To the design office,

We rent robots to car-body and foundry customers, and need a floor-standing six-axis industrial robot for spot welding, palletising and heavy handling. We would take 600 a year. Hirers drive them hard for two shifts a day, and each unit moves to a new cell once or twice a year.

It must carry 260 kg at a reach of 3,100 mm, measured from the base's axis to the wrist centre. The load's centre of gravity may lie 250 mm in front of the tool flange and 250 mm to one side. Axis speeds, from the floor to the flange, are 100, 105, 95, 120, 120 and 200°/s. Repeatability should be within ±0.5 mm.

The robot must work a full circle round its base. If the control fails at full speed with full load, the machine itself must stop that turn within 30° past its travel, without tearing its cables.

It may weigh 2,000 kg without the cabinet and be 1,400 mm wide across the shoulder, so that our trucks and doors take it. Forearm and wrist see splashes and weld spatter and need IP67; the rest needs IP54. Our fitters must be able to change any motor in the cell with the arm in place, and to set the axes to zero without measuring equipment.

It has to fit what we own. Tools have ISO 9409-1-200-6-M12 flanges. Our drilling template sets eight M20 floor anchors at (±250, ±205) and (±205, ±250) mm from the base's axis. Our cabinets have 400 V servo amplifiers and a 90 V brake supply, and their cables end in two size 24 B plugs; air comes in an 8 mm hose.

We understand that you have the usual machine, gear, sheet-metal, welding and assembly shops, with foundries, forges, heat treaters, and plastics, rubber and drive suppliers to call on.

Regards,
Fleet engineering

# The design

**Where the weight hangs**

The load weighs 260 × 9.81 = 2,550 N. With both offsets, its centre of gravity lies hypot(275 + 250, 250) = 581 mm from the wrist centre if I put the flange 275 mm ahead of it. That is 1.48 kN m about the wrist, about 1.57 with the wrist's own weight, and 0.64 kN m about the flange's axis.

Reach decides the rest. I set the shoulder 370 mm in front of the base's axis and make the lower arm 1,050 mm long. The wrist centre lies 1,710 mm ahead of the elbow and 200 above it. Stretched out, the load asks 2,550 × (1.722 + 0.581) = 5.9 kN m at the elbow. I estimate the wrist at 110 kg, 1.75 m out, and the forearm's extension with its drive at 85 kg, 1.1 m out. They add 2.8, which makes 8.7 kN m.

The obvious layout puts the elbow's drive at the elbow. Then the shoulder carries everything beyond it: 8.7 kN m from the forearm, 7.4 from the weights that hang at the elbow and from the lower arm, and 1.4 from 140 kg of motor and reducer at the elbow. That is 17.5 kN m, and asks for a reducer twice as large or a balancer.

Instead I put both drives on the shoulder's line, facing each other. One swings the lower arm. The other turns a 400 mm crank, whose link, parallel to the arm, tilts the forearm. The forearm's moment now goes straight to the turret. The arm's drive needs 7.4 kN m and the forearm's 8.7, so one size serves both: a 53 N m motor and a 200:1 cycloidal reducer, 53 × 200 × 0.85 = 9.0 kN m. The brakes hold 70 × 200 = 14 kN m. Over the motor caps the shoulder is 1,220 mm wide.

The link's price is force. With the forearm 66° off square to the arm, the crank's effective length is 400 × cos 66° = 163 mm, so the link carries 8.7 / 0.163 = 53 kN at rest and up to 135 kN at the drive's 22 kN m peak. I limit the angle to between -66° and +64° in the controller, and the link's ends meet rubber buffers at -67° and +65°. A spherical roller bearing, 100 x 150 x 50, joins crank and arm; pairs of taper rollers carry the elbow and both ends of the link.

**Three drives through one tube**

Motors in the wrist would be simple, but three of them weigh 31 kg and add 0.5 kN m at the elbow: 9.2 against 9.0. They go behind the elbow and drive through three concentric tubes of 69.85, 44.45 and 31.75 mm.

At 200°/s and 85:1 in all, the flange's motor runs at 2,840 rpm. I estimate that the inner tube whirls from about 1,950, so it can't run at motor speed. Spur pairs behind the elbow slow it to 1,370 rpm, and the other two tubes to 1,000. The remaining 50:1, 50:1 and 41:1 sit at the joints. For the fourth axis 14 × 150 × 0.85 gives 1.78 kN m, and for the fifth 14 × 140 × 0.85 gives 1.67, both against 1.57; the flange's reducer is rated at 0.78 against 0.64. Mitre gears turn the corners in the wrist, and shims under their carriers set the backlash.

**A full circle with an end**

The base's drive carries no weight, only inertia: about 6,070 kg m² loaded at full reach. Its peak of 12.5 kN m gives 2.1 rad/s², so it reaches 100°/s in just under a second. The reducer is hollow, and the motor stands off centre on a 90:25 gear pair, which leaves the middle free for cables.

A fixed stop can't allow a full circle, because dog and stopper take up part of it. So the dog under the turret pushes a trailing stop along a curved track at the back of the base. The dog spans ±6°, the trailing stop's nose ±3.5°, and it slides ±11.5°: contact comes at 180 - 6 - 3.5 + 11.5 = 182° both ways.

The energy in a crash is ½ × 6,070 × 1.745² = 9.2 kJ, about 11 with the motor's rotor and its gears. A 12 mm rubber buffer can't take that, so a steel cup behind it folds up. At an estimated 105 to 120 kN over 95 mm it takes 10 to 11 kJ. That leaves nothing to spare, so a stand by about 201° isn't sure even if the motor no longer drives. A failed control may let it run up to the motor's 3,500 rpm, or 117°/s, which turns the 11 kJ into 11 × 1.17² = 15, and drive on with up to 130 × 180 × 0.85 = 19.9 kN m. That adds 19.9 × 0.33 = 6.6 kJ, so cup, trailing stop, dog and housing must be made to take at least 22 kJ.

**Iron, gears and plate**

The crank, the forearm's lever and the arm's fork see up to about 260 MPa locally at peak, an estimate still to be tested. That rules out cast aluminium. Welded boxes would put seams at just these places. At 600 a year patterns and core boxes are worth making, so the structure is sand-cast ductile iron, its large members hollow, with 1.5° of draft and 4 mm of stock on machined faces. The journals at the elbow are 42CrMo4.

Gears are 16MnCr5, turned, cut and case-hardened. The mitres have straight teeth, which a mill can cut. The shafts are drawn tube with splined ends welded on, all in S355. Flat covers and the panel are laser-cut plate. Motors, reducers, bearings and seals are bought.

**Cables, assembly and service**

The cables lie in a loop on the base's floor, rise through an 88.9 mm bore and are next held on the turret. The free length is 1,515 mm, so half a turn twists them by 119° a metre. Leads to the three large motors branch off there. The rest cross the shoulder near its axis, run up inside the lower arm, pass between the elbow's lugs and end at the wrist motors and a service tray below them.

We build from the floor up: base, reducer, stop, turret; then arm and crank between the cheeks, shoulder drives from outside, forearm, link and shafts. The wrist is shimmed on a bench and bolted on whole. Each motor is held by four screws. A hoist first takes the arm's weight, and for a wrist motor the tool's, since the brake leaves with the motor, and for the fifth axis's motor the service tray comes off too. Every axis has a pair of 5 mm holes for gauge pins.

**Against the brief**

The model below lacks six changes asked for here: an end stop for 22 kJ, the floor sleeves, the movable stops, the crank's buffers, a gasket under the connector panel and a boot on the cable tube. Its release waits for all of them.

- Payload, 260 kg with both offsets: not yet shown at rest, as the forearm's drive has only 3% to spare on estimated weights. These must be worked out from the model before release; if they come out higher, that drive needs a stronger motor and reducer. The robot accelerates on peak torque.
- Reach: met. With the arm at 75° and the forearm at its 64° limit, the wrist centre stands at 3,101 mm. An extension 5 mm shorter would miss by 4.
- Speeds: met for the first three axes, each alone, but against full load only in short moves: 8.7 × 1.66 / 0.85 = 17 kW, where the motor gives 20 briefly and 8 continuously. The arm's motor then runs at its 3,500 rpm limit. For the wrist, not yet shown, also in short moves only, and to be tested: its full moment at 120°/s asks 1.57 × 2.09 / 0.85 = 3.9 kW, and the flange's axis at 200°/s asks 0.64 × 3.49 / 0.85 = 2.6 kW. The 2.5 kW that the motor gives continuously would miss both, so we buy all three rated for 4.2 kW in short moves. The fifth axis asks the most torque, 1,570 / (140 × 0.85) = 13.2 N m, which is less than the motor's 14 at stall, so it needn't be larger if the estimated moment holds. With the fourth axis at full speed in the unfavourable direction, a first stage of 60:20 teeth would hold the fifth to 118°/s. With 59:21 its motor runs at 1,020 × 59 / 21 = 2,870 rpm of 3,000, but the 1.67 kN m is only 6% above the estimated 1.57, to be checked against the first wrist's real weight; a heavier one needs a stronger motor.
- Repeatability, IP67 and IP54, and two-shift duty: to be tested. Before that, gasket and boot must be drawn, the motors ordered to these classes, and motor heat, bearing life and fatigue worked out.
- Full circle: met. Stop within 30°: missed if the motor drives on, and not sure if it doesn't. Stronger cup and whole cables: to be tested, by crushing a cup and crashing the first robot.
- Mass: met, 1,800 kg of 2,000, which leaves 200 for the missing changes. Width: met, 1,220 mm of 1,400.
- Motor change and zeroing: met.
- Tool flange and air: met, with six M12 holes on a 200 mm circle and a union for 8 mm hose. Supply and plugs: 400 V, 90 V and two size 24 B sockets agree, but the buyer must still confirm contact layout, encoder signals and 32 A, 85 A at peak, for each large motor. Anchor pattern: missed, as only six of eight can be set.
- 600 a year: suits the chosen processes; not costed.

Some weak spots remain. Two floor anchors lie under the stop's housing, with 200 mm above the base plate. An anchor that goes 160 mm into the floor can't be dropped in there, which makes moving the robot slower, and without them it could tip. Threaded floor sleeves with short M20 screws must take their place; their hold has to be worked out. The stop has no setting for a narrower sector, so a failed control could swing the load through a nearer fence. The base needs movable stops that take the same crash. Only the controller keeps the forearm's crank within its range on the turret; buffers there must back it up, or a crash could drop the load. Their blocks, and the lugs on the crank that meet them, have to be worked out for the drive's 22 kN m peak and the swinging load. Of the castings, the turret is the likeliest to hide shrinkage, so the first one gets sectioned or X-rayed.

design.py (build123d, millimetres) builds the pieces and their assembly, and ends with product, the parts list, where each made piece names the folder of its shop programs. Its other words: bodies: what moves as one, the first standing still; joins: how the copies of a body hold; joints: a tree, each at 0 in the pose drawn; after: joints that move first; flexible: thin and springy; stops: copies that meet at the end of a range; loops: pins that close a linkage; couples: gears, screws, belts and cables; followers: pushed along until they touch; cables: drawn only; order: each copy with the way it comes from, and how far; show: about six seconds of the product at work; stands: false if it is held, hung or bolted down; mounted: what a wall, door or bench holds; along: threaded on before the wire is fixed; pushed: stays until it is moved on; yearly: how many are made in a year; spec: the ratings, loads, sizes and flows of such a product; drives: what moves each axis; tools: tool points with their payload; harnesses: wires and cables with their ends, holds and runs, cut to length. Part 1 of 5:

FILE: design.py
"""Six-axis industrial robot with a parallel link: 260 kg at 3,100 mm."""
import math
from collections import namedtuple
from functools import cache

from build123d import *


# ---------------------------------------------------------------- kinds of size
# In every link x points forward, y to the robot's left and z up.
Bolts = namedtuple("Bolts", "m length grip spots")
Gear = namedtuple("Gear", "module teeth width")
Ring = namedtuple("Ring", "bore d width")
Key = namedtuple("Key", "width top")
Motor = namedtuple("Motor", "flange plate body length cap cap_length pilot shaft shaft_length key bolts end_screw bearing socket")
Reducer = namedtuple("Reducer", "spigot spigot_length d flange barrel barrel_end carrier length pilot pilot_length bore case_bolts carrier_bolts ratio")
# Machined features of a casting. "on" is the finished face, with z pointing out of the metal.
Seat = namedtuple("Seat", "name on d depth cored precast fit over", defaults=(0, 0, False, False, 6))
Pad = namedtuple("Pad", "name on length width over", defaults=(6,))
BackFace = namedtuple("BackFace", "name on d depth")
Slot = namedtuple("Slot", "name on length width depth")  # its length lies along y
Band = namedtuple("Band", "name on inner outer half over fit", defaults=(6, False))  # a pad that is bent about the origin, half degrees to each side of x
Holes = namedtuple("Holes", "name on spots d depth thread sink pitch reamed pointed flat", defaults=(0, None, None, False, False, False))
# Sheet metal. Holes are (diameter, spots); on a flange they are measured from the middle of its edge and from the web's underside.
Sheet = namedtuple("Sheet", "thickness web flanges holes windows", defaults=((), (), ()))
Flange = namedtuple("Flange", "start end height holes", defaults=((),))


def polar(r, angle):
    return r * math.cos(math.radians(angle)), r * math.sin(math.radians(angle))


def circle(d, count, start=0):
    return [polar(d / 2, start + 360 * k / count) for k in range(count)]


def corners(length, width):
    return [(i * length / 2, j * width / 2) for i, j in ((1, 1), (-1, 1), (-1, -1), (1, -1))]


def oblong(length, width, radius=0):
    return [(u, v, radius) for u, v in corners(length, width)]


def between(u0, u1, v0, v1, radius=0):
    return [(u0, v0, radius), (u1, v0, radius), (u1, v1, radius), (u0, v1, radius)]


def moved(points, u0, v0, angle=0):
    (c, s) = polar(1, angle)
    return [(u0 + c * u - s * v, v0 + s * u + c * v, *rest) for u, v, *rest in points]


def mirrored(half):
    """A closed outline from the half that lies above its first axis."""
    return half + [(u, -v, *rest) for u, v, *rest in reversed(half) if v]


def bent(inner, outer, half, run, radius):
    """A strip that is bent about the origin, half degrees to each side of the first axis, and runs on straight at both ends."""
    far = 1 / math.cos(math.radians(half))
    return mirrored([(outer * far, 0, outer), *moved([(outer, run, radius), (inner, run, radius)], 0, 0, half), (inner * far, 0, inner)])


def face(way, x=0, y=0, z=0):
    """The plane through a point that looks along an axis, such as "-Y"."""
    normal = [int(way[0] + "1") * (way[1] == axis) for axis in "XYZ"]
    return Plane((x, y, z), (0, 0, 1) if way[1] == "X" else (1, 0, 0), normal)


def flipped(plane):
    return Plane(plane.origin, plane.x_dir, -plane.z_dir)


def shifted(plane, u, v):
    return Plane(plane.from_local_coords((u, v, 0)), plane.x_dir, plane.z_dir)


def tip(gear):
    return gear.module * (gear.teeth + 2)


def minor(spline):
    return spline.module * (spline.teeth - 2)


# ---------------------------------------------------------------- axes and pose
SHOULDER_X, SHOULDER_Z = 370, 950
ARM_LENGTH, CRANK_LENGTH = 1050, 400
ELBOW_RISE, FOREARM_LENGTH, FLANGE_X = 200, 1710, 275
HEADING, J2_POSE, J3_POSE = 180, -21, 24.5  # J2 forward from upright, J3 up from level
J1_TRAVEL, J2_TRAVEL, J3_TRAVEL = (-180, 180), (-75, 75), (-121, 90)
J4_TRAVEL, J5_TRAVEL, J6_TRAVEL = (-360, 360), (-125, 125), (-360, 360)
SIDES = ("+Y", "-Y")

# ---------------------------------------------------------------- shop sizes
STOCK, DRAFT = 4, 1.5  # machining stock and draft of sand castings
PILOT_PLAY, PLAY, WIDE_PLAY = 0.03, 0.05, 0.2  # comes off the pilots that centre a reducer (H7/h6); off small pilots; off those that only carry an O-ring
BAND_RUN = 10  # a bent pad runs on straight by this at both ends
LEAD_IN, EDGE = 1, 0.5  # chamfers of bores and of turned edges
FIT, CUP_FIT, PRESS = 0.012, 0.025, 0.09  # bearing seats; the cups of taper and needle rollers; the crank journal's press fit
ROLLER_FIT = 0.035  # n6 under the crank's roller bearing, whose load travels round the inner ring
SLIDE = 0.02  # a ball bearing is pressed on its shaft first, and its outer ring then slides into its seat (H7)
GLUE_GAP, FLOAT = 0.05, 1  # a bonded seat; end play where a stack of sizes must not bind
BACKLASH, SPLINE_PLAY, KEY_PLAY = 0.06, 0.01, 0.3  # the first two come off each partner: 0.12 in a mesh, 0.02 in a spline
PITCH = {4: 0.7, 5: 0.8, 6: 1, 8: 1.25, 10: 1.5, 12: 1.75, 16: 2, 20: 2.5}
TAP_DRILL = {4: 3.3, 5: 4.2, 6: 5, 8: 6.8, 10: 8.5, 12: 10.2, 16: 14}
CLEARANCE = {4: 4.5, 5: 5.5, 6: 6.6, 8: 9, 10: 11, 12: 13.5, 16: 17.5, 20: 24}
CAP_HEAD = {4: (7, 3), 5: (8.5, 4), 6: (10, 5), 8: (13, 6), 10: (16, 8), 12: (18, 10), 16: (24, 14), 20: (30, 17)}  # ISO 4762: head, key
O_RING_CORD, O_RING_GROOVE, O_RING_SEAT = 3, (4, 2.4), 7  # squeezed by a fifth, this far from the joint face
ZERO_HOLE = (5, 7)  # d, depth: a pair on each axis, by which the encoders are set

# ---------------------------------------------------------------- bolt patterns
FLOOR_WASHER = Ring(21, 37, 3)  # ISO 7089, hardened to 300 HV
FLOOR_BOLTS = Bolts(20, 30, 30, corners(500, 410) + corners(410, 500))  # the anchors are drawn down to the floor only
J1_MOTOR_ANGLE = 205
J1_CASE_BOLTS = Bolts(12, 65, 43, circle(486, 24, 7.5))
TURRET_BOLTS = Bolts(16, 80, 58, [polar(172, 45 + 18 * k) for k in range(16)])  # counted from the J1 motor
HOUSING_BOLT_ANGLES = [46 - 7 * k for k in range(5)]  # from the middle of the J1 stop: five on the base's box, the first four on its pier
HOUSING_BOLTS = Bolts(12, 35, 16, [polar(285, way * angle) for way, count in ((-1, 5), (1, 4)) for angle in HOUSING_BOLT_ANGLES[:count]])
KEEPER_BOLTS = Bolts(6, 16, 6.35, mirrored([polar(364, 9), polar(364, 27)]))
DOG_BOLTS = Bolts(12, 55, 31, mirrored([(248, 12), (248, 36)]))
CENTRE_GEAR_BOLTS = Bolts(8, 30, 16, circle(136, 6))
TUBE_BOLTS = Bolts(5, 16, 8, circle(116, 4, 45))
CHEEK_BOLTS = Bolts(16, 50, 23, circle(434, 12, 15))
CARRIER_BOLTS = Bolts(16, 50, 27, [polar(128, 90 * group + 15 * k) for group in range(4) for k in range(-2, 3)])
SHOULDER_CASE_BOLTS = Bolts(12, 55, 37, circle(366, 24, 7.5))
JOURNAL_BOLTS = Bolts(10, 30, 14, circle(112, 6))
CRANK_JOURNAL_BOLTS = Bolts(12, 30, 12, circle(136, 8, 22.5))
GEARBOX_BOLTS = Bolts(8, 25, 10, mirrored([(76, 70), (30, 100), (-62, 122), (-94, 0)]))
GEARBOX_DOWELS, DOWEL = mirrored([(-95, 60)]), (8, 20)
DOWEL_SLIP, DOWEL_SLOT = DOWEL[0] + SLIDE, 10  # the motor plate slides onto its dowels (F7), onto the second with a slot this long
EXTENSION_BOLTS = Bolts(12, 40, 20, circle(244, 12, 15))
J4_CASE_BOLTS = Bolts(8, 70, 57, circle(234, 16, 11.25))
WRIST_BOLTS = Bolts(10, 55, 40, circle(172, 24, 7.5))
SLEEVE_BOLTS = Bolts(6, 16, 8, circle(114, 4, 45))
J5_CARRIER_BOLTS = Bolts(10, 35, 22, mirrored([polar(80, a) for a in (18, 31, 44, 63, 76, 89, 102, 115)]))
J5_CASE_BOLTS = Bolts(10, 50, 34, circle(232, 12, 15))
CARTRIDGE_BOLTS = Bolts(5, 40, 32, circle(77, 4, 45))
GEAR_COVER_BOLTS = Bolts(6, 20, 9.53, mirrored([(171, 45), (58, 58), (-57, 43)]))
J6_CASE_BOLTS = Bolts(8, 50, 40, circle(186, 12, 15))
FLANGE_BOLTS = Bolts(10, 30, 13, [polar(48, 120 * group + 26 * k) for group in range(3) for k in (-1, 0, 1)])

# ---------------------------------------------------------------- motors, reducers, gears and bearings
MAIN_MOTOR = Motor(174, 18, 170, 255, 166, 28, 114.3, 35, 70, Key(10, 20.5), Bolts(12, 35, 18, circle(200, 4, 45)), 12, Ring(40, 80, 18), 40)
WRIST_MOTOR = Motor(115, 12, 112, 185, 84, 24, 95, 19, 40, Key(6, 12), Bolts(8, 25, 12, circle(130, 4, 45)), 8, Ring(25, 52, 15), 23)
MOTOR_PILOT_LENGTH, MOTOR_SHOULDER = 4, 2
POWER_SOCKET, ENCODER_SOCKET = (18, 32), (15, 14, 12)  # the encoder's width; height, and distance from the end of body or cap
J1_REDUCER = Reducer(440, 85, 520, 43, 460, 64, 444, 73, 0, 0, 160, J1_CASE_BOLTS, TURRET_BOLTS, 50)
SHOULDER_REDUCER = Reducer(330, 20, 390, 37, 342, 112, 300, 132, 160, 5, 50, SHOULDER_CASE_BOLTS, CARRIER_BOLTS, 200)
J4_REDUCER = Reducer(200, 20, 254, 65, 216, 76, 200, 80, 136, 5, 72, J4_CASE_BOLTS, WRIST_BOLTS, 50)
J5_REDUCER = Reducer(204, 24, 256, 20, 204, 44, 186, 48, 96, 4, 30, J5_CASE_BOLTS, J5_CARRIER_BOLTS, 50)
J6_REDUCER = Reducer(164, 14, 208, 40, 168, 54, 152, 58, 60, 4, 24, J6_CASE_BOLTS, FLANGE_BOLTS, 41)
CENTRE_GEAR, J1_PINION = Gear(3, 90, 26), Gear(3, 25, 30)
# The first stage keeps the long shafts and the mitres slow: 1,000 rpm for J4 and J5, 1,370 for J6.
MOTOR_PINIONS = {4: Gear(2, 20, 18), 5: Gear(2, 21, 18), 6: Gear(2, 26, 18)}  # J5's leaves its motor speed to spare for J4's turn
SHAFT_WHEELS = {4: Gear(2, 60, 16), 5: Gear(2, 59, 16), 6: Gear(2, 54, 16)}
WRIST_SPUR = Gear(2, 58, 16)
J5_MITRE, J6_MITRE = Gear(3, 26, 12), Gear(3, 18, 11)  # straight bevel teeth, which a mill can cut, at 4.1 and 3.9 m/s
SPLINES = {4: Gear(1.25, 50, 22), 5: Gear(1.25, 28, 22), 6: Gear(0.8, 19, 20)}  # involute splines by axis
WHEEL_SPLINES = {**SPLINES, 6: Gear(1, 20, 20)}  # those at the shafts' rear ends, under the gears
INPUT_ENDS = {5: (20, Key(6, 12.5), 58), 6: (16, Key(5, 10), 44)}  # reducer shaft, its key, mounting distance of its mitre
INPUT_SCREWS = {5: 8, 6: 6}
BEARINGS = {"24020": Ring(100, 150, 50), "61914": Ring(70, 100, 16), "61808": Ring(40, 52, 7), "6001": Ring(12, 28, 8), "6008": Ring(40, 68, 15),
            "61904": Ring(20, 37, 9), "6803": Ring(17, 26, 5), "6004": Ring(20, 42, 12), "61818": Ring(90, 115, 13),
            "32212": Ring(60, 110, 29.75), "33108": Ring(40, 75, 26)}
TUBE_SEAL, INPUT_SEAL, ELBOW_SEAL, LINK_SEAL = Ring(100, 120, 12), Ring(50, 72, 8), Ring(80, 110, 8), Ring(50, 75, 7)
J4_SEAL = Ring(J4_REDUCER.bore, 95, 10)
J6_SEAL, J6_SEAL_LAND = Ring(22, 28, 4), 10  # in the mouth of the J5 shaft, it closes the gearbox round the J6 shaft; a fitting sleeve takes it over the spline
YOKE_SEAL = BEARINGS["61818"]._replace(width=9)  # closes the J6 gear case outside the yoke bearing, where it turns on the wrist body
CIRCLIPS = {65: Ring(62, 74, 2.5), 40: Ring(37.5, 46, 1.75), 38: Ring(35.5, 44, 1.75), 22: Ring(21, 26, 1.2), 17: Ring(16, 20, 1)}  # DIN 471, by shaft diameter; those in the tips of splines are cut deeper
GROOVE_PLAY = 0.1
ELBOW_SHIM = Ring(60.1, 75, 1)  # DIN 988; its thickness is chosen to set the taper rollers
END_WASHERS = {12: Ring(13.5, 44, 4), 8: Ring(8.4, 23, 4), 6: Ring(6.6, 22, 2)}  # ISO 7094 and DIN 6340

# ---------------------------------------------------------------- base
BASE_HEIGHT, BASE_PLATE, BASE_FRONT, BASE_REAR, BOX_HEIGHT = 262, 32, 335, -490, 235
BASE_PLAN = mirrored([(BASE_FRONT, 290, 48), (-290, 290, 150), (BASE_REAR - 6, 246, 12)])
BOX_PLAN = mirrored([(-200, 128, 8), (-378, 128, 20), (-428, 236, 20), (BASE_REAR - 10, 236, 8)])
BASE_CONE = [(0, 20, 0), (572, 20, 0), (526, BASE_HEIGHT + STOCK, 0), (0, BASE_HEIGHT + STOCK, 0)]
BASE_BOSSES, BASE_BOSS = circle(540, 2, -45), (58, 48, 240)  # transport lock bosses: foot, top, height
DECK = (148, 168)  # the floor of the J1 grease chamber
BASE_ROOM = [(0, -30, 0), (516, -30, 0), (496, DECK[0], 10), (96, DECK[0], 0), (96, DECK[1], 0), (488, DECK[1], 8), (480, 222, 8), (432, 234, 0), (432, 300, 0), (0, 300, 0)]
BOX_ROOM, BOX_ROOM_Z = mirrored([(-268, 0, 0), (-252, 104, 12), (-392, 104, 20), (-444, 204, 10), (-540, 204, 0)]), (40, 212)
BASE_TUNNEL = (-330, -200, 196, 140)  # from, to, width, roof
BASE_ARCHES, BASE_ARCH = mirrored([polar(292, 19)]), mirrored([(-6, 47), (63, 42, 36)])  # raised arches at the cone's foot: height over the plate, half width
BASE_NOTCH, BASE_OUTLET = 30, (268, 87, 212)  # locating notch; grease outlet: radius, angle, height

# ---------------------------------------------------------------- turret and shoulder
TABLE_SEAT = BASE_HEIGHT + J1_REDUCER.length
TABLE_TOP = 395
TABLE = [(0, 300, 0), (574, 316, 5), (574, 384, 26), (400, 398, 0), (0, 398, 0)]
TABLE_ROOM = [(0, 280, 0), (530, 280, 0), (524, 362, 10), (466, 368, 10), (462, TABLE_SEAT - 5, 2), (292, TABLE_SEAT - 5, 0), (288, 372, 5), (0, 372, 0)]
# z, rear, nose, front corner, half width, corner radius
TURRET_ROWS = [(335, -50, 268, 254, 258, 205), (390, -38, 335, 315, 274, 170), (450, -20, 410, 385, 284, 130), (520, 2, 480, 450, 288, 95),
               (600, 24, 535, 502, 288, 70), (680, 48, 568, 536, 288, 52), (780, 96, 590, 566, 288, 40), (880, 152, 600, 586, 288, 34)]
TURRET_WALL, LIP_Z, LIP = 24, 735, (514, 28)  # the lip between the cheeks: its rear edge and thickness
CHEEK_D, CHEEK_IN, CHEEK_OUT, CHEEK_BORE = 486, 200, 295, 394
PLATE_D, PLATE_BOSS, PLATE_SPIGOT = 472, 296, 10
CASE_FACE = 168  # where arm and crank meet their reducers
CARRIER_FACE = CASE_FACE + SHOULDER_REDUCER.length
MOTOR_FACE = CARRIER_FACE + CARRIER_BOLTS.grip
INPUT_SEAL_Y, PLATE_JACK_HOLES = 310, circle(434, 6)
PLATE_PORTS, GREASE_POCKETS, GREASE_POCKET = circle(202, 2, 180), circle(172, 2), (40, 9)  # inlet and outlet, and their ways into the reducer
J1_MOTOR_Z, J1_MOTOR_PAD = 426, 184
J1_MOTOR_OFFSET = CENTRE_GEAR.module * (CENTRE_GEAR.teeth + J1_PINION.teeth) / 2
CENTRE_GEAR_Z, CENTRE_GEAR_BORE = 340, 112
TRANSPORT_PADS, TRANSPORT_PAD, TRANSPORT_Y, TRANSPORT_HOLES = ((328, 456), (-52, 456)), (104, 58), 298, [(32 * k, 0) for k in (-1, 0, 1)]
HAND_HOLE, HAND_HOLE_D, HAND_COVER, HAND_COVER_Y = (210, 608), 70, (100, 108), 290
HAND_COVER_BOLTS = Bolts(6, 12, 1.9, corners(82, 90))
LEAD_HOLE, LEAD_HOLE_D = (116, 590), 50
CABLE_TUBE, TUBE_FLANGE = Ring(88.9, 102, 255), 126
CHEEK_HOLES, PLATE_HOLES = [(26, 0), (-26, 0)], [polar(185, angle) for angle in (-75, -120)]
# Just past each end of J2's range, a lug on the arm's hub meets a buffer on a block under it. Angles are taken from forward, upward.
BUFFER, OVERRUN = (44, 70, 12), 2
J2_STOP_ANGLES, J2_STOP_RADII, J2_STOP_Y = (-69, -93), (213, 266), -146  # the buffers' faces, and the block between them
J2_LUG = (250, 44, 64)  # outer radius, width at the tip and at the root
LINK_STOPS = (-67, 65)  # J2 + J3 at which the link's ends meet buffers on the arm's back, well short of dead centre

# ---------------------------------------------------------------- end stop of J1
# J1 turns a full circle, so a dog under the turret pushes a trailing stop along a track behind the base. Just past each end of the range the
# trailing stop meets a rubber buffer, and at speed it folds up the steel cup behind that. Here x points from the axis to the piece's middle.
J1_STOP_ANGLE, DOG_ANGLE, NOSE_ANGLE = 215, 6, 3.5  # the track's middle on the base; half the dog's tooth; half the trailing stop's nose
TRAIL = J1_TRAVEL[1] + OVERRUN - 180 + DOG_ANGLE + NOSE_ANGLE
STOP_REACH, DOG_Z = J1_REDUCER.d / 2 + 4, (268, 314, 369)  # tooth and nose clear the reducer; the tooth's tip, its root, the foot's end
DOG_X, DOG_POCKET, DOG_PLAY = 257, (44, 100), 0.1  # a blind pocket behind the turret's skirt
DOG_RELIEF = (260, 320)  # x, z: the foot passes over the heads of the reducer's bolts
DOG_FOOT = moved(oblong(*(size - 2 * DOG_PLAY for size in DOG_POCKET), 9.5), DOG_X, 0)
DOG_TOOTH = mirrored([(x, x * math.tan(math.radians(DOG_ANGLE)), 2) for x in (DOG_FOOT[0][0], STOP_REACH)])
HOUSING_Z, HOUSING_RADII, HOUSING_ANGLE = (BOX_HEIGHT - 3, 261, 312), (270, 353, 377), 53  # seat, floor, top; inner edge, both faces of the wall; half its seat
PIER_ANGLE, PIER = J1_STOP_ANGLE + sum(HOUSING_BOLT_ANGLES[:4]) / 4, bent(230, 305, 10.5, 20, 18)  # on the base's cone, under the housing's far end
TRACK, TRACK_Z, TRACK_ANGLE, TRACK_PLAY = (300, 350), 250, 39, 0.3  # greased
CUP, CUP_HEAD, CUP_BUFFER, CUP_POST = Ring(36.5, 42, 146), 12, 12, 36  # its closed end; the rubber on it; the post behind it
CUP_GROOVE = (40.5, 8, 16)  # d, from, to: the first fold starts here, without a jolt
CUP_ANGLE, CUP_X, CUP_Z, BUFFER_Y = 30, 311, 289, -77  # each cup lies square to the radius at this angle, and its buffer's face this far before it
POST_FACE = BUFFER_Y + CUP_BUFFER + CUP.width
CUP_BOLT = Bolts(8, 180, CUP_POST + CUP.width - CUP_HEAD, [(0, 0)])  # it slides out through the post as the cup folds
SHOE = bent(TRACK[0] + TRACK_PLAY, TRACK[1] - TRACK_PLAY, 8, 10, 6)
SHOE_TOP, NOSE_Z, WEB_TOP = 264, 265, HOUSING_Z[2] - FLOAT
# From the nose outward the web flares, so that it meets each buffer flat
WEB_KNEE = BUFFER_Y / math.tan(math.radians(NOSE_ANGLE + TRAIL - CUP_ANGLE))
WEB = mirrored([*moved([(CUP_X + 28, BUFFER_Y, 3), (WEB_KNEE, BUFFER_Y, 10)], 0, 0, CUP_ANGLE - TRAIL), (STOP_REACH, STOP_REACH * math.tan(math.radians(NOSE_ANGLE)), 2)])
KEEPER_RADII, KEEPER_ANGLE = (336, 374), 28  # it overhangs the web
KEEPER = Sheet(KEEPER_BOLTS.grip, bent(*KEEPER_RADII, KEEPER_ANGLE, 10, 5), holes=[(CLEARANCE[KEEPER_BOLTS.m], KEEPER_BOLTS.spots)])

# ---------------------------------------------------------------- lower arm, crank and link
# z, rear, front, left
ARM_ROWS = [(-100, -70, 144, 70), (-50, -94, 168, 70), (20, -104, 178, 70), (110, -103, 184, 70), (200, -95, 191, 71), (280, -86, 196, 82), (345, -81, 199, 120), (410, -78, 201, 153),
            (490, -76, 201, 160), (580, -75, 198, 160), (690, -75, 184, 160), (810, -77, 159, 160), (930, -78, 124, 160), (1050, -79, 84, 160)]
ARM_RIGHT, ARM_CORNER, ARM_WALL = -162, 24, 18
ARM_PARTING = ARM_RIGHT + ARM_CORNER
HUB_D, ARM_FLANGE_IN = 410, -125
ARM_BOSS_D, ARM_BOSS_Y = 190, 76
EAR_D, EAR_IN, EAR_OUT, FORK_FLOOR = 186, 110, 166, 930
FOOT_WINDOW, HEAD_WINDOW = (100, 110, -118, -12), (0, 835, -84, EAR_IN - 1)  # ways for the cables and the forearm's lever: front, end in z, right, left
# A sloping cross wall closes the arm under its fork: its top in (x, z), and the hole for the cables
FORK_WALL, FORK_WALL_HOLE = [(120, FORK_FLOOR - 1), (-70, HEAD_WINDOW[1] - 7)], between(-50, 54, -76, 12, 24)
CRANK_IN, CRANK_PARTING = 112, 116
CRANK_BOSS_D, CRANK_BOSS_Y = 170, CRANK_IN - 8
CRANK_POCKETS, CRANK_POCKET = 8, (195, 96, 130)  # floor radius, width, start in y
LINK_Y, LINK_BOSS, LINK_GAP, LUG_D, LUG_THICK, LUG_BOSS = 58, Ring(54, 100, 72), 74, 110, 30, 60
LINK_SHOULDER = 66  # the bore between the cups leaves room for their cages
LINK_WIDTH, LINK_ROWS = 56, [(20, -36, 32), (200, -50, 12), (400, -56, 5), (600, -63, 8), (800, -59, 18), (1030, -37, 36)]  # z, rear, front
CRANK_WEB = [(-90, 120, 0), (-250, 46, 200), (-CRANK_LENGTH, 44, 8), (-CRANK_LENGTH, -50, 8), (-270, -66, 200), (-90, -150, 0)]
CRANK_FORK = [(-246, 6, 12), (-CRANK_LENGTH, 42, 8), (-CRANK_LENGTH, -48, 8), (-246, -64, 12)]
CRANK_BLEND = [(60, -4), (80, 5), (92, 20), (100, 48)]  # y, and how far the fork's root spreads into the web there
CRANK_BLEND_REAR = [(-335, 10), (-335, -46)]  # where the blend has run out, inside the fork
CRANK_RIB = [(-150, 70, 10), (-320, 30, 20), (-320, -40, 20), (-150, -90, 10)]
CRANK_GAP = [(-480, -90, 0), (-343, -90, 0), (-343, -24, 8), (-240, 26, 0), (-240, 90, 0), (-480, 90, 0)]
PIN_HEAD, PIN_THREAD, LOCKNUT = (46, 4), (35, 1.5, 14), Ring(35, 52, 8)
PIN_SOCKET = (17, 12)  # a hexagon key holds the pin while its nut is tightened: across flats, depth
CAP, JOURNAL_RIM = Ring(142, 160, 4), 25  # the black disc; the yellow rim that it closes

# ---------------------------------------------------------------- forearm
LUG_IN, LUG_OUT, ELBOW_LUG_D, ELBOW_ROOF = 54, 106, 150, 86
# x, half width, bottom, top (from the forearm's axis), fullness
FOREARM_ROWS = [(-60, 112, -96, 108, 2.6), (20, 110, -94, 96, 2.6), (100, 101, -90, 85, 2.4), (180, 89, -84, 80, 2.2), (260, 81, -80, 78, 2.05), (340, 78, -78, 78, 2),
                (420, 77, -77, 77, 2), (520, 77, -77, 77, 2), (620, 77, -77, 77, 2), (720, 77, -77, 77, 2), (820, 77, -77, 77, 2)]
# the throat under the tube: z, rear, front, half width, where the taper starts, half width at the front
THROAT_ROWS = [(0, -66, 66, 102, 10, 99), (30, -88, 84, 102, 20, 97), (60, -104, 112, 102, 32, 92), (90, -110, 160, 102, 44, 78), (115, -110, 228, 101, 52, 56),
               (140, -110, 330, 99, 56, 36), (170, -110, 420, 94, 56, 30)]
THROAT_ROOM = [(6, 82, -94, 40), (90, 72, -92, 34), (170, 54, -72, 24), (230, 30, -44, 16)]  # x, half width, bottom, top
GEARBOX_REAR, GEARBOX_WALL, GEARBOX_NOSE = -120, (-20, 6), (-30, 50, 0.62)  # nose: from, to, scale at its end
GEARBOX = mirrored([(144, 0, 0), (141, 62, 20), (20, 134, 30), (-105, 134, 20), (-109, 0, 0)])  # to carry the J4 motor's flange
GEAR_ROOM = [(*polar(158, a), 39) for a in (0, 120, 240)]
MOTOR_PLATE, PINION_HOLE = 19.05, 72
MOTOR_BOLT_HOLE = (17, 15)  # depth, thread: its floor is flat, and keeps the grease in
PINION_OFFSET = SHAFT_WHEELS[4].module * (SHAFT_WHEELS[4].teeth + MOTOR_PINIONS[4].teeth) / 2
PINION_SHANK, PINION_RECESS = 33, 24
LONG_PINIONS, NEEDLE_BEARING = (4, 5), Ring(30, 37, 12)  # their tips run in HK3012 cups in the gearbox wall
WRIST_MOTOR_ANGLES = {4: 0, 5: -120, 6: 120}  # round the forearm's axis, from the top
WRIST_SOCKET_ANGLES = {4: -90, 5: -90, 6: 90}
WHEEL_X, WHEEL_LENGTH, WHEEL_SPLINE, WHEEL_HUBS = {4: -44, 5: -78, 6: -114}, 28, 14, {4: 78, 5: 44, 6: 32}
JOINT_X, EXTENSION_LENGTH, JOINT_D, JOINT_PILOT, TUBE_BORE = 880, 460, 276, (140, 8), 126
FOREARM_FLANGE = [(0, 750, 0), (140, 750, 0), (176, 800, 60), (JOINT_D - 4, 846, 8), (JOINT_D - 4, JOINT_X + STOCK, 0), (0, JOINT_X + STOCK, 0)]
FOREARM_PADS, EXTENSION_PADS = ((663, 84), (502, 84), (341, 84), (100, 96)), ((152, 88), (302, 88))  # x, height
EQUIPMENT_PAD, EQUIPMENT_HOLES = (34, 76), [(0, 21), (0, -21)]
SIDE_PAD, SIDE_PAD_AT, SIDE_PAD_HOLES = (70, 48), (84, 110, 150), [(20, 0), (-20, 0)]
# The lever is 107 wide and 105 deep at its root, which runs on under the gearbox into the near lug.
LEVER = [(-60, 110, 5), (-119, 110, 5), (-119, 74, 15), (-230, 68, 150), (-CRANK_LENGTH, 52, 8), (-CRANK_LENGTH, -52, 8), (-222, -8, 100), (-60, -44, 5)]
LEVER_SIDE = [(0, 100), (-190, 100, 100), (-290, 132), (0, 132)]  # seen from above: room for the arm's ear
LEVER_BLEND = [(99, 84), (106, 52), (114, 30), (124, 12)]  # y, and how far the gearbox's corner spreads into the lever's side there
LEVER_BLEND_CORNER = (GEARBOX_REAR - 20, GEARBOX_REAR + 20, ELBOW_RISE + GEARBOX[3][0], 20)  # rear, front, floor, radius
LEVER_ROOT = [(-130, -4), (-76, -4, 20), (-20, LUG_IN + 4), (-130, LUG_IN + 4)]  # seen from above; the cables pass beside it
LEVER_POCKET, LEVER_WEB_Y = [(-205, 18, 8), (-20, -14), (-20, 66), (-120, 48, 40), (-205, 40, 8)], 52  # cored from the far side, along the neutral axis
LEVER_PAD, LEVER_PAD_AT, LEVER_PAD_HOLES = (48, 26), (-304, LINK_Y + LINK_GAP / 2 + LUG_THICK, 34), [(13, 0), (-13, 0)]
FLANGE_FOOT, FLANGE_FOOT_WIDTH = between(JOINT_X - 34, JOINT_X - 3, ELBOW_RISE - 150, ELBOW_RISE - 110, 5), 100
LEVER_GAP_END = -268
EXTENSION = [(0, -JOINT_PILOT[1] - STOCK, 0), (148, -JOINT_PILOT[1] - STOCK, 0), (148, -STOCK, 0), (JOINT_D, -STOCK, 0), (JOINT_D, 23, 0), (214, 24, 0), (170, 50, 50), (154, 110, 200),
             (154, 340, 60), (258, 425, 8), (258, EXTENSION_LENGTH + STOCK, 0), (0, EXTENSION_LENGTH + STOCK, 0)]
J4_WALL, J4_WALL_CORE, J4_WALL_BORE, J4_SEAL_X = (400, 422), 78, 86, 410  # with its lip seal it closes the J4 reducer's grease chamber
EXTENSION_ROOM = [(0, -70, 0), (124, -70, 0), (124, 350, 40), (176, J4_WALL[0], 4), (J4_WALL_CORE, J4_WALL[0], 3), (J4_WALL_CORE, J4_WALL[1], 3), (192, J4_WALL[1], 4),
                  (192, EXTENSION_LENGTH + 60, 0), (0, EXTENSION_LENGTH + 60, 0)]
EXTENSION_TURNED = {  # what the lathe leaves, from the axis outward
    "rear": [(J4_WALL_CORE - 2, -JOINT_PILOT[1]), (JOINT_PILOT[0] - 2, -JOINT_PILOT[1]), (JOINT_PILOT[0] - WIDE_PLAY, 1 - JOINT_PILOT[1]), (JOINT_PILOT[0] - WIDE_PLAY, 0), (JOINT_D + 8, 0)],
    "bolt seat": [(212, EXTENSION_BOLTS.grip + 6), (220, EXTENSION_BOLTS.grip), (JOINT_D + 8, EXTENSION_BOLTS.grip)],
    "front": [(J4_WALL_CORE - 2, J4_WALL[0] - 3), (J4_WALL_BORE, J4_WALL[0] - 3), (J4_WALL_BORE, J4_SEAL_X), (J4_SEAL.d, J4_SEAL_X), (J4_SEAL.d, J4_WALL[1] - LEAD_IN), (J4_SEAL.d + 4 * LEAD_IN, J4_WALL[1] + LEAD_IN),
              (186, EXTENSION_LENGTH - J4_REDUCER.spigot_length - 2), (J4_REDUCER.spigot, EXTENSION_LENGTH - J4_REDUCER.spigot_length - 2), (J4_REDUCER.spigot, EXTENSION_LENGTH - LEAD_IN),
              (J4_REDUCER.spigot + 2 * LEAD_IN, EXTENSION_LENGTH), (JOINT_D, EXTENSION_LENGTH)]}
TUBES = {4: (69.85, 3.175, 30, 1245), 5: (44.45, 3.175, -10, 1524), 6: (31.75, 1.6, 22, 1488)}  # d, wall, from, to; J6 would whirl from 1,950 rpm
SOCKETS, WELD_LAP = {4: (80, 30), 5: (52, 26), 6: (TUBES[6][0], 35)}, 20  # d, splined length; J6's ends 1 short of its pinion's shoulder

# ---------------------------------------------------------------- wrist, from its centre
WRIST_REAR = JOINT_X + EXTENSION_LENGTH + J4_REDUCER.length - FOREARM_LENGTH
WRIST_SIDE, NECK_BORE, WRIST_BOLT_SEAT = 58, 92, 152
NECK = [(0, WRIST_REAR - STOCK, 0), (208, WRIST_REAR - STOCK, 0), (208, -247, 0), (146, -246, 0), (121, -213, 50), (112, -135, 200), (112, 0, 0), (0, 0, 0)]
WRIST_HUB = [(0, -WRIST_SIDE - STOCK, 0), (200, -WRIST_SIDE - STOCK, 0), (200, -35, 3), (122, -33, 5), (122, 20, 40), (104, WRIST_SIDE + STOCK, 0), (0, WRIST_SIDE + STOCK, 0)]
STOP_PAD, STOP_PAD_X, STOP_PAD_Z = (36, 36, 10), -135, 59
SLEEVE_X, SLEEVE_SEAT, SLEEVE_FLANGE = -270, 100, 130
J5_PINION_BEARINGS, J6_PINION_BEARINGS = (62, 125), (44, 177)  # behind the wrist centre
J5_PINION_END, J6_PINION_END, CROSS_PINION_END = 182, 218, 121
CARTRIDGE_SPIGOT, CARTRIDGE_LIP, CARTRIDGE_BEARINGS, YOKE_SEAL_Y = 64, 96, (42, 78), 63
YOKE_BEARING_Y = YOKE_SEAL_Y + YOKE_SEAL.width + FLOAT
MESH_SHIM = 0.46  # under the sleeve and each cartridge; its thickness is chosen to set the backlash of a mitre pair
SLEEVE_SHIM, CARTRIDGE_SHIM = Ring(SLEEVE_SEAT + 1, SLEEVE_FLANGE, MESH_SHIM), Ring(CARTRIDGE_SPIGOT + 1, 89, MESH_SHIM)
LAY_X = WRIST_SPUR.module * WRIST_SPUR.teeth
DRUM_D, DRUM_IN = 260, -60
DRUM_OUT = -WRIST_SIDE - J5_REDUCER.length + J5_REDUCER.flange
YOKE_FRONT, GEAR_CASE_Y, SPUR_ROOM, SPUR_FLOOR, SPUR_HUB = 185, (62, 124), 124, 98, 26
GEAR_CASE = mirrored([(YOKE_FRONT - 1, 52, 14), (146, 76, 50), (-30, 76, 50), (-73, 50, 30), (-75, 0, 0)])
YOKE_WEB = [(20, 124), (100, 104), (176, 64)]  # x, half height
YOKE_CONE = [(0, 100, 0), (44, 102, 6), (224, 165, 6), (224, YOKE_FRONT + STOCK, 0), (0, YOKE_FRONT + STOCK, 0)]
YOKE_NOSE = [(0, -12, 0), (60, -10, 10), (76, 20, 30), (106, 48, 10), (106, 66, 0), (0, 66, 0)]
YOKE_EAR, YOKE_EAR_AT = (26, -30, 52), (171, 105)  # d, from and to in y; x, z
DRUM_COVER_HEIGHT = 36
TOOL_FLANGE, TOOL_RECESS = (250, 216, 13), (125, 8)  # ISO 9409-1-200-6-M12: rim, back, rim's width
TOOL_HOLES, TOOL_DOWELS = circle(200, 6, 30), circle(200, 2)

# ---------------------------------------------------------------- cable ways, panel and sockets
LIGHT_PLATE, HEAVY_PLATE = 4.76, 6.35
BASE_TRUNK_D, ARM_TRUNK_D, WRIST_TRUNK_D, LEAD_D = 32, 22, 18, 14
CLIP_BOLT, CLIP_REACH, BULKHEAD = Bolts(8, 16, 3, [(0, 0)]), 13, (16, 1.5, 14)
TIE_SLOTS = [between(-6, 6, v - 3, v + 3, 1.5) for v in (-12, 12)]
PANEL_Z, PANEL_BOLTS = 122, Bolts(6, 16, LIGHT_PLATE, corners(130, 434))  # on the panel: up, left
PANEL_SOCKET, SOCKET_WINDOW, SOCKET_BOLTS, SOCKET_SPOTS = (140, 43, 28), (108, 35), Bolts(4, 10, 5, corners(130, 32)), [(8, 55), (8, -45)]
BATTERY, BATTERY_BOLTS, BATTERY_SPOT = (76, -30, 36), Bolts(4, 10, 5, corners(80, 80)), (8, -140)  # across, from, to
CELL, CELL_CAP, CELL_SPOTS, LID_SCREW = (33.2, 61.5), (9, 1.5), corners(36, 36), Bolts(4, 16, 6, [(0, 0)])  # IEC LR20
AIR_SPOT, EARTH_SPOT = (30, 125), (-35, 125)
EARTH_COLLAR, EARTH_LUG, EARTH_WASHER, EARTH_REACH = 4, 1, Ring(6.4, 14, 1.5), 16  # a nut and a spring washer clamp the earth lug on the stud's collar
PANEL_TAPS = [spot for at in SOCKET_SPOTS for spot in moved(SOCKET_BOLTS.spots, *at)] + moved(BATTERY_BOLTS.spots, *BATTERY_SPOT)
PANEL = Sheet(PANEL_BOLTS.grip, oblong(204, 456, 6), holes=[(CLEARANCE[6], PANEL_BOLTS.spots + [EARTH_SPOT]), (BULKHEAD[0] + 0.5, [AIR_SPOT]), (SOCKET_BOLTS.m, PANEL_TAPS)],
              windows=[*[moved(oblong(*SOCKET_WINDOW, 3), *at) for at in SOCKET_SPOTS], moved(oblong(BATTERY[0] + 1, BATTERY[0] + 1, 16), *BATTERY_SPOT)])
SHELF_X, SHELF_Z, SHELF_TIES, SHELF_BOLTS = -375, 52, (-320, -255), Bolts(6, 50, 45, [(18, 0), (-18, 0)])
SHELF = Sheet(LIGHT_PLATE, between(SHELF_X - 30, SHELF_TIES[1] + 20, -25, 25, 8), holes=[(SHELF_BOLTS.m, moved(SHELF_BOLTS.spots, SHELF_X, 0))],
              windows=[moved(slot, x, 0) for x in SHELF_TIES for slot in TIE_SLOTS])
FLOOR_PLATE_D, FLOOR_PLATE_Z, FLOOR_PLATE_BOLTS = 502, 12, Bolts(6, 12, 1.9, circle(478, 4))  # the slack loop of J1's cables glides on it
ZERO_PLATE, ZERO_PLATE_R, ZERO_TICK = Sheet(0.91, oblong(14, 28, 2)), 118, (12, 0.15, 0.3)
POST_Y, POST_FOOT, POST_TIES = -46, face("+Z", 105, -12, TABLE_TOP - 2), [(32, 605, 90), (130, 730, 12)]  # x, z, slope of the cable
POST_BOLTS, POST_BEND = Bolts(8, 16, HEAVY_PLATE, [(16, 0), (-16, 0)]), -POST_FOOT.origin.Z - 2 * HEAVY_PLATE
POST = Sheet(POST_BOLTS.grip, [(135, POST_BEND), (75, POST_BEND), (75, -520, 30), (5, -580, 15), (5, -660, 30), (95, -758, 30), (158, -765, 10), (165, -700, 20), (135, -600, 30)],
             [Flange((135, POST_BEND), (75, POST_BEND), 50, [(CLEARANCE[8], moved(POST_BOLTS.spots, 0, POST_FOOT.origin.Y - POST_Y))])],
             windows=[moved(slot, x, -z, -slope) for x, z, slope in POST_TIES for slot in TIE_SLOTS])
BRACKET_BOLTS, BRACKET_REACH, BRACKET_RISE, BRACKET_TIE = Bolts(6, 16, LIGHT_PLATE, [(0, 16), (0, -16)]), 84, 35, 51
BRACKET_BEND = BRACKET_REACH - 2 * LIGHT_PLATE
BRACKET_FACES = [face("-X", -98, -62, FOOT_WINDOW[1] + 24), Plane((-72, -32, HEAD_WINDOW[1] - 22), (0, 0, -1), (-1, 0, 0))]
ARM_BRACKET = Sheet(LIGHT_PLATE, mirrored([(BRACKET_BEND, 12), (60, 12), (40, 25), (LIGHT_PLATE, 25)]),
                    [Flange((LIGHT_PLATE, 25), (LIGHT_PLATE, -25), BRACKET_RISE + 12, [(CLEARANCE[6], moved(BRACKET_BOLTS.spots, 0, BRACKET_RISE, 90))]),
                     Flange((BRACKET_BEND, -12), (BRACKET_BEND, 12), BRACKET_TIE + 16)])
TRAY_FACE, TRAY_PAD, TRAY_BOLTS = face("-Y", -351, LINK_Y - LINK_GAP / 2 - LUG_THICK), (30, 66), Bolts(8, 16, HEAVY_PLATE, [(0, 18), (0, -18)])
TRAY_Z, TRAY_EDGE, TRAY_REAR, TRAY_FRONT, TRAY_TIE, TRAY_SOCKETS = -64, TRAY_FACE.origin.Y - 2 * HEAVY_PLATE, -431, -345, (-50, 125), [(-368, -92), (-408, -92)]
TRAY_LIP, TRAY_TAB, TRAY_MAST = [(TRAY_FRONT, -114), (TRAY_FRONT, -38)], [(-336, TRAY_EDGE), (-366, TRAY_EDGE)], [(TRAY_REAR, -35), (TRAY_REAR, -65)]
TRAY = Sheet(HEAVY_PLATE, [(TRAY_REAR + 4, -114, 6), *TRAY_LIP, (TRAY_FRONT - 3, -38), (TRAY_FRONT - 3, -32), (-336, -28), *TRAY_TAB, (-366, -28, 4), (TRAY_REAR + 4, -28, 4), (TRAY_REAR + 4, -35),
                           *TRAY_MAST, (TRAY_REAR + 4, -65)],
             [Flange(*TRAY_TAB, 94, [(CLEARANCE[8], moved(TRAY_BOLTS.spots, 0, -TRAY_Z))]), Flange(*TRAY_LIP, 40), Flange(*TRAY_MAST, 205)], [(BULKHEAD[0] + 0.5, TRAY_SOCKETS)])

HAND_COVER_SHEET = Sheet(HAND_COVER_BOLTS.grip, oblong(*HAND_COVER, 8), holes=[(CLEARANCE[HAND_COVER_BOLTS.m], HAND_COVER_BOLTS.spots)])
BUFFER_SHEET, STOP_SHEET = Sheet(BUFFER[2], oblong(*BUFFER[:2], 8)), Sheet(STOP_PAD[2], oblong(*STOP_PAD[:2], 4))
TRUNK_CLIP_FACE, LEAD_FACE_Y, LEAD_CLIP_SLOPE = face("-Y", -232, -16, 24), 284, 30
TABLE_CLIP_FACE = Plane((80, 62, TABLE_TOP), (0, -1, 0), (0, 0, 1))  # keeps the J3 lead under the sweep of crank and link

# ---------------------------------------------------------------- frames of the links, and faces that carry units
BASE = Rot(0, 0, HEADING)
SHOULDER = BASE * Pos(SHOULDER_X, 0, SHOULDER_Z)
ARM = SHOULDER * Rot(0, J2_POSE, 0)
CRANK = SHOULDER * Rot(0, -J3_POSE, 0)
LINK = CRANK * Pos(-CRANK_LENGTH, LINK_Y, 0) * Rot(0, J2_POSE + J3_POSE, 0)
FOREARM = ARM * Pos(0, 0, ARM_LENGTH) * Rot(0, -J2_POSE - J3_POSE, 0)
WRIST = FOREARM * Pos(FOREARM_LENGTH, 0, ELBOW_RISE)
J1_AXIS = Plane.XY.rotated((0, 0, J1_MOTOR_ANGLE))
J1_MOTOR_FACE = shifted(J1_AXIS, J1_MOTOR_OFFSET, 0).offset(J1_MOTOR_Z)
J1_STOP, J1_DOG = (Plane.XY.rotated((0, 0, J1_STOP_ANGLE - turned_by)) for turned_by in (0, 180))
DOG_SEAT = flipped(J1_DOG.offset(DOG_Z[2]))
POST_FACES = [Plane((u, way * v, CUP_Z), (0, 0, 1), (du, way * dv, 0)) for way in (1, -1)
              for (u, v), (du, dv) in [moved([(CUP_X, POST_FACE), (0, -1)], 0, 0, CUP_ANGLE)]]
SHAFT_AXIS = face("+X", z=ELBOW_RISE)
GEARBOX_FACE = face("-X", GEARBOX_REAR, 0, ELBOW_RISE)
NEEDLE_SEATS = [shifted(face("-X", GEARBOX_WALL[0], 0, ELBOW_RISE), *polar(PINION_OFFSET, WRIST_MOTOR_ANGLES[axis])) for axis in LONG_PINIONS]
OUTLET_FACE = Plane((*polar(*BASE_OUTLET[:2]), BASE_OUTLET[2]), (0, 0, 1), (*polar(1, BASE_OUTLET[1]), 0))
J1_INLET_FACE = shifted(J1_AXIS, *polar(110, -100)).offset(TABLE_TOP - 2)
GEARBOX_PORTS = [face(way, -70, 0, ELBOW_RISE - 40).offset(132) for way in SIDES]
COVER_PORTS = [(131, -26), (-26, -26)]
J4_PORTS = [face(way, J4_WALL[1] + 9).offset(129) for way in ("-Y", "+Z")]  # inlet and outlet
J5_OUTLET, J5_GREASE_WAYS = face("+Z", 0, 6, 61), circle(68, 3)  # grease goes in at the drum cover, and through the reducer to the mitres
J6_PORTS = [face("-Y", 146, -98), face("+Z", YOKE_EAR_AT[0] - 2, 0, YOKE_EAR_AT[1] + YOKE_EAR[0] / 2)]  # inlet at the mitres, outlet at the reducer
FLANGE_DOWEL_ANGLE = 60
FLANGE_DOWEL = [polar(48, FLANGE_DOWEL_ANGLE)]  # a diamond pin, pressed into the tool flange, clocks it on its carrier
DIAMOND_HEAD, DIAMOND_LAND, DIAMOND_WIDTH = DOWEL[1] / 2 - FLOAT, 1.6, 6  # it is relieved toward the pilot, so that the two never fight
DIAMOND_SHANK = DOWEL[0] + 0.02  # p6, pressed into H7
J2_BUFFER_FACES = [Plane((SHOULDER_X, J2_STOP_Y, SHOULDER_Z), (u, 0, v), (-way * v, 0, way * u)) for angle, way in zip(J2_STOP_ANGLES, (1, -1)) for u, v in [polar(1, angle)]]
J2_BUFFER_SEATS = [shifted(on, J2_STOP_RADII[0] + BUFFER[0] / 2 + 2, 0).offset(-BUFFER[2]) for on in J2_BUFFER_FACES]
LINK_BUFFER_SEATS = [face("-X", round(x + LINK_BOSS.d / 2 + BUFFER[2]), LINK_Y, round(z + end)) for end, angle in zip((0, ARM_LENGTH), LINK_STOPS) for x, z in [polar(-CRANK_LENGTH, angle)]]


def tapped(name, on, bolts):
    thread = math.ceil(bolts.length - bolts.grip + 2 * PITCH[bolts.m])
    return Holes(name, on, bolts.spots, bolts.m, math.ceil(thread + 2.5 * PITCH[bolts.m]), thread)


def cleared(name, on, bolts, through=None, sink=None):
    return Holes(name, on, bolts.spots, CLEARANCE[bolts.m], (through or bolts.grip) + 1, sink=sink)


def port(name, on, depth, spots=((0, 0),), faced=True):
    """A grease way, tapped M10 x 1 for a nipple or a plug."""
    return Holes(name, on, spots, 10, depth, 10, (20, 0) if faced else None, 1)


def zero_hole(axis, radius):
    """One of two radial holes across a joint. At the axis's zero, gauge pins in them stand in line."""
    return Holes("zero hole", axis.offset(radius), [(0, 0)], *ZERO_HOLE, pointed=True)


def fork_cuts():
    """The faces and the bore of the fork that takes one end of the rear link."""
    outer = [face(way, -CRANK_LENGTH, LINK_Y).offset(LINK_GAP / 2 + LUG_THICK) for way in SIDES]
    return [cut for on, bore in zip(outer, (BEARINGS["33108"].bore, LINK_SEAL.bore))
            for cut in (Seat("pin face", on, LUG_BOSS + 6), Seat("pin bore", on, bore, LUG_THICK + STOCK, fit=True), BackFace("spacer face", on, LUG_BOSS + 4, LUG_THICK))]


def equipment_cuts(pads, rise):
    faces = [face("+Z", x, 0, rise + height) for x, height in pads]
    return [cut for on in faces for cut in (Pad("equipment pad", on, *(size + 10 for size in EQUIPMENT_PAD)), Holes("equipment holes", on, EQUIPMENT_HOLES, 10, 17, 12))]


# ---------------------------------------------------------------- what is machined on each casting
BASE_TOOLING = Holes("tooling holes", face("+Z", z=BASE_PLATE), mirrored([(312, 190), (-320, 200)]), CLEARANCE[6], 28)  # they hold it on the table
BASE_CUTS = [
    Pad("mounting face", face("-Z", (BASE_FRONT + BASE_REAR) / 2), BASE_FRONT - BASE_REAR + 24, 620),
    Seat("reducer face", face("+Z", z=BASE_HEIGHT), 540, cored=420),
    Seat("reducer pilot", face("+Z", z=BASE_HEIGHT), J1_REDUCER.spigot, 32, 430, fit=True),
    Seat("tube bore", face("+Z", z=DECK[1]), 106, 22, 94),
    Seat("seal bore", face("+Z", z=DECK[1]), TUBE_SEAL.d, TUBE_SEAL.width, 104, fit=True),
    Seat("locating notch", face("+Z", BASE_FRONT, 0, BASE_PLATE), BASE_NOTCH, 16),
    tapped("reducer bolts", J1_AXIS.offset(BASE_HEIGHT), J1_CASE_BOLTS),
    cleared("floor bolts", face("+Z", z=BASE_PLATE), FLOOR_BOLTS, BASE_PLATE, (38, 5)),
    Pad("panel face", face("-X", BASE_REAR, 0, BOX_HEIGHT / 2), BOX_HEIGHT + 24, 520),
    port("grease outlet", OUTLET_FACE, 32, faced=False),
    tapped("panel screws", face("-X", BASE_REAR, 0, PANEL_Z), PANEL_BOLTS),
    tapped("floor plate screws", face("-Z", z=FLOOR_PLATE_Z), FLOOR_PLATE_BOLTS),
    cleared("shelf screws", face("-Z", SHELF_X), SHELF_BOLTS, SHELF_Z, (15, SHELF_Z - SHELF_BOLTS.grip)),
    zero_hole(face("-Y", z=BASE_HEIGHT - 12), 264),
    Band("stop seat", J1_STOP.offset(HOUSING_Z[0]), HOUSING_RADII[0] - 2, HOUSING_RADII[2] + 2, HOUSING_ANGLE, 9),
    Holes("stop screws", J1_STOP.offset(HOUSING_Z[0]), HOUSING_BOLTS.spots, HOUSING_BOLTS.m, 29, 24),
]
HOUSING_CUTS = [
    Band("seat", face("-Z", z=HOUSING_Z[0]), HOUSING_RADII[0] - 2, HOUSING_RADII[2] + 2, HOUSING_ANGLE),
    Band("keeper seat", face("+Z", z=HOUSING_Z[2]), TRACK[1], HOUSING_RADII[2] + 2, KEEPER_ANGLE + 2),
    Band("track", face("+Z", z=TRACK_Z), *TRACK, TRACK_ANGLE, HOUSING_Z[1] - TRACK_Z + 2, True),
    cleared("screw holes", face("+Z", z=HOUSING_Z[1]), HOUSING_BOLTS, HOUSING_Z[1] - HOUSING_Z[0], (20, HOUSING_Z[1] - HOUSING_Z[0] - HOUSING_BOLTS.grip)),
    tapped("keeper screws", face("+Z", z=HOUSING_Z[2]), KEEPER_BOLTS),
    *[Pad(name, shifted(Plane.XY.rotated((0, 0, way * CUP_ANGLE)), CUP_X - 3, way * y).offset(z), 84, 22, HOUSING_Z[2] + 6 - z) for way in (1, -1)
      for name, y, z in (("cup face", POST_FACE - 11, HOUSING_Z[1] + 3), ("screw face", POST_FACE + CUP_POST + 11, CUP_Z - 12))],
    *[cleared("cup screw", flipped(on.offset(-CUP_POST)), CUP_BOLT, CUP_POST) for on in POST_FACES],
]
DOG_CUTS = [Pad("relief", face("-Z", DOG_RELIEF[0] - 20, 0, DOG_RELIEF[1]), 40, DOG_POCKET[1] + 24, 8),
            cleared("screw holes", face("-Z", z=DOG_RELIEF[1]), DOG_BOLTS, DOG_Z[2] - DOG_RELIEF[1], (20, DOG_Z[2] - DOG_RELIEF[1] - DOG_BOLTS.grip))]
CUP_SECTION = [(CUP.bore, 0), (CUP.d, 0), (CUP.d, CUP_GROOVE[1]), *[(CUP_GROOVE[0], z) for z in CUP_GROOVE[1:]], (CUP.d, CUP_GROOVE[2]),
               (CUP.d, CUP.width), (0, CUP.width), (0, CUP.width - CUP_HEAD), (CUP.bore, CUP.width - CUP_HEAD)]
CUP_CUTS = [Holes("screw", face("+Z", z=CUP.width), CUP_BOLT.spots, CUP_BOLT.m, CUP_HEAD + 4, CUP_HEAD + 3)]
TURRET_CUTS = [
    Seat("carrier seat", face("-Z", z=TABLE_SEAT - 5), J1_REDUCER.carrier, 5, 280, fit=True, over=1),
    cleared("carrier bolts", J1_AXIS.offset(TABLE_SEAT + TURRET_BOLTS.grip), TURRET_BOLTS, sink=(28, 0)),
    Seat("tube face", face("+Z", z=TABLE_TOP), 132),
    Seat("tube bore", face("+Z", z=TABLE_TOP), CABLE_TUBE.d, 25, 90, fit=True),
    tapped("tube screws", face("+Z", z=TABLE_TOP), TUBE_BOLTS),
    Seat("motor face", J1_MOTOR_FACE, 252, cored=80),
    Seat("motor pilot", J1_MOTOR_FACE, MAIN_MOTOR.pilot, MOTOR_PILOT_LENGTH + 1, 84, fit=True),
    tapped("motor bolts", J1_MOTOR_FACE, MAIN_MOTOR.bolts),
    port("grease inlet", J1_INLET_FACE, 24),
    Pad("post seat", shifted(POST_FOOT, 0, -8), 70, 62),
    Holes("post screws", POST_FOOT, POST_BOLTS.spots, POST_BOLTS.m, 16, 13),
    Holes("clip screw", TABLE_CLIP_FACE, CLIP_BOLT.spots, CLIP_BOLT.m, 18, 15),
    Pad("dog pocket", shifted(DOG_SEAT, DOG_X, 0), *DOG_POCKET, DOG_Z[2] - DOG_Z[1] + 1),
    Holes("dog screws", DOG_SEAT, DOG_BOLTS.spots, DOG_BOLTS.m, 36, 31),
    Holes("cheek holes", face("+X", SHOULDER_X + CHEEK_D / 2, -247, SHOULDER_Z), CHEEK_HOLES, 8, 18, 14),
    zero_hole(face("-Y", z=330), 287), *[zero_hole(face("+X", SHOULDER_X, way * (CHEEK_IN + 14), SHOULDER_Z), CHEEK_D / 2 + 1) for way in (-1, 1)],
]
for side in SIDES:
    cheek = face(side, SHOULDER_X, 0, SHOULDER_Z).offset(CHEEK_OUT)
    TURRET_CUTS += [Seat("cheek face", cheek, CHEEK_D + 6, cored=380), Seat("plate pilot", cheek, CHEEK_BORE, 20, 384, fit=True), tapped("plate bolts", cheek, CHEEK_BOLTS)]
    lead = face(side, LEAD_HOLE[0], 0, LEAD_HOLE[1]).offset(LEAD_FACE_Y)
    TURRET_CUTS += [Seat("grommet face", lead, LEAD_HOLE_D + 14, cored=36), Seat("grommet bore", lead, LEAD_HOLE_D, TURRET_WALL + STOCK, 36, fit=True)]
    for pad_x, pad_z in TRANSPORT_PADS:
        pad = face(side, pad_x, 0, pad_z).offset(TRANSPORT_Y)
        TURRET_CUTS += [Pad("transport pad", pad, TRANSPORT_PAD[0] + 12, TRANSPORT_PAD[1] + 12), Holes("transport holes", pad, TRANSPORT_HOLES, 12, 24, 18)]
HAND_COVER_TAPS = [Holes("cover screws", face(side, HAND_HOLE[0], 0, HAND_HOLE[1]).offset(HAND_COVER_Y), HAND_COVER_BOLTS.spots, HAND_COVER_BOLTS.m, 30, 13) for side in SIDES]
ARM_HUB_FACE, CRANK_HUB_FACE = face("-Y").offset(CASE_FACE), face("+Y").offset(CASE_FACE)
ARM_CUTS, CRANK_CUTS = ([Seat("reducer face", hub, HUB_D + 8, cored=310), Seat("reducer pilot", hub, SHOULDER_REDUCER.spigot, SHOULDER_REDUCER.spigot_length + 1, 300, fit=True),
                         tapped("reducer bolts", hub, SHOULDER_CASE_BOLTS)] for hub in (ARM_HUB_FACE, CRANK_HUB_FACE))
ARM_CUTS[-1:] = [ARM_CUTS[-1]._replace(spots=[s for s in SHOULDER_CASE_BOLTS.spots if s[1] > 0]),
                 ARM_CUTS[-1]._replace(spots=[s for s in SHOULDER_CASE_BOLTS.spots if s[1] < 0], depth=CASE_FACE + ARM_FLANGE_IN + 1)]
ARM_CUTS += [Seat("bearing face", face("+Y", y=ARM_BOSS_Y), ARM_BOSS_D + 6, cored=130), Seat("bearing seat", face("+Y", y=ARM_BOSS_Y), BEARINGS["24020"].d + SLIDE, BEARINGS["24020"].width + FLOAT, 134, fit=True)]
for side in SIDES:
    ear = face(side, z=ARM_LENGTH).offset(EAR_OUT)
    ARM_CUTS += [Seat("ear face", ear, EAR_D + 4, cored=64), Seat("journal bore", ear, ELBOW_SEAL.bore, EAR_OUT - EAR_IN + 2, 70, fit=True), tapped("journal screws", ear, JOURNAL_BOLTS)]
ARM_CUTS += [cut for on in BRACKET_FACES for cut in (Pad("bracket seat", shifted(on, -8, 0), 56, 60, 8), Holes("bracket screws", on, BRACKET_BOLTS.spots, BRACKET_BOLTS.m, 30, 26))]
ARM_CUTS += [*[Pad("buffer seat", on, BUFFER[0] + 20, BUFFER[1] + 20) for on in LINK_BUFFER_SEATS], zero_hole(face("+X", y=J2_STOP_Y), HUB_D / 2)]
ARM_TOOLING = Holes("tooling holes", ARM_HUB_FACE, [s for s in SHOULDER_CASE_BOLTS.spots if s[1] < ARM_ROWS[0][0]], CLEARANCE[6], CASE_FACE + ARM_FLANGE_IN + 1)  # opened out for the reducer's bolts afterwards
CRANK_STUB, CRANK_FLANGE = (70, 24), (168, 24)  # the pressed end of the crank's journal, and its bolted flange
CRANK_BOSS_FACE = face("-Y", y=CRANK_BOSS_Y)
CRANK_CUTS += [Seat("journal face", CRANK_BOSS_FACE, CRANK_BOSS_D + 4), Seat("journal seat", CRANK_BOSS_FACE, CRANK_STUB[0], CRANK_STUB[1] + 1, fit=True),
               tapped("journal screws", CRANK_BOSS_FACE, CRANK_JOURNAL_BOLTS), *fork_cuts()]
CRANK_TOOLING = Holes("tooling holes", CRANK_HUB_FACE, [SHOULDER_CASE_BOLTS.spots[k] for k in (3, 7, 16, 20)], CLEARANCE[6], CASE_FACE - CRANK_IN + 1)  # they hold it on the table
CRANK_ZERO = zero_hole(face("+X", y=CRANK_IN + 9), HUB_D / 2)
CRANK_CUTS += [CRANK_TOOLING, CRANK_ZERO]
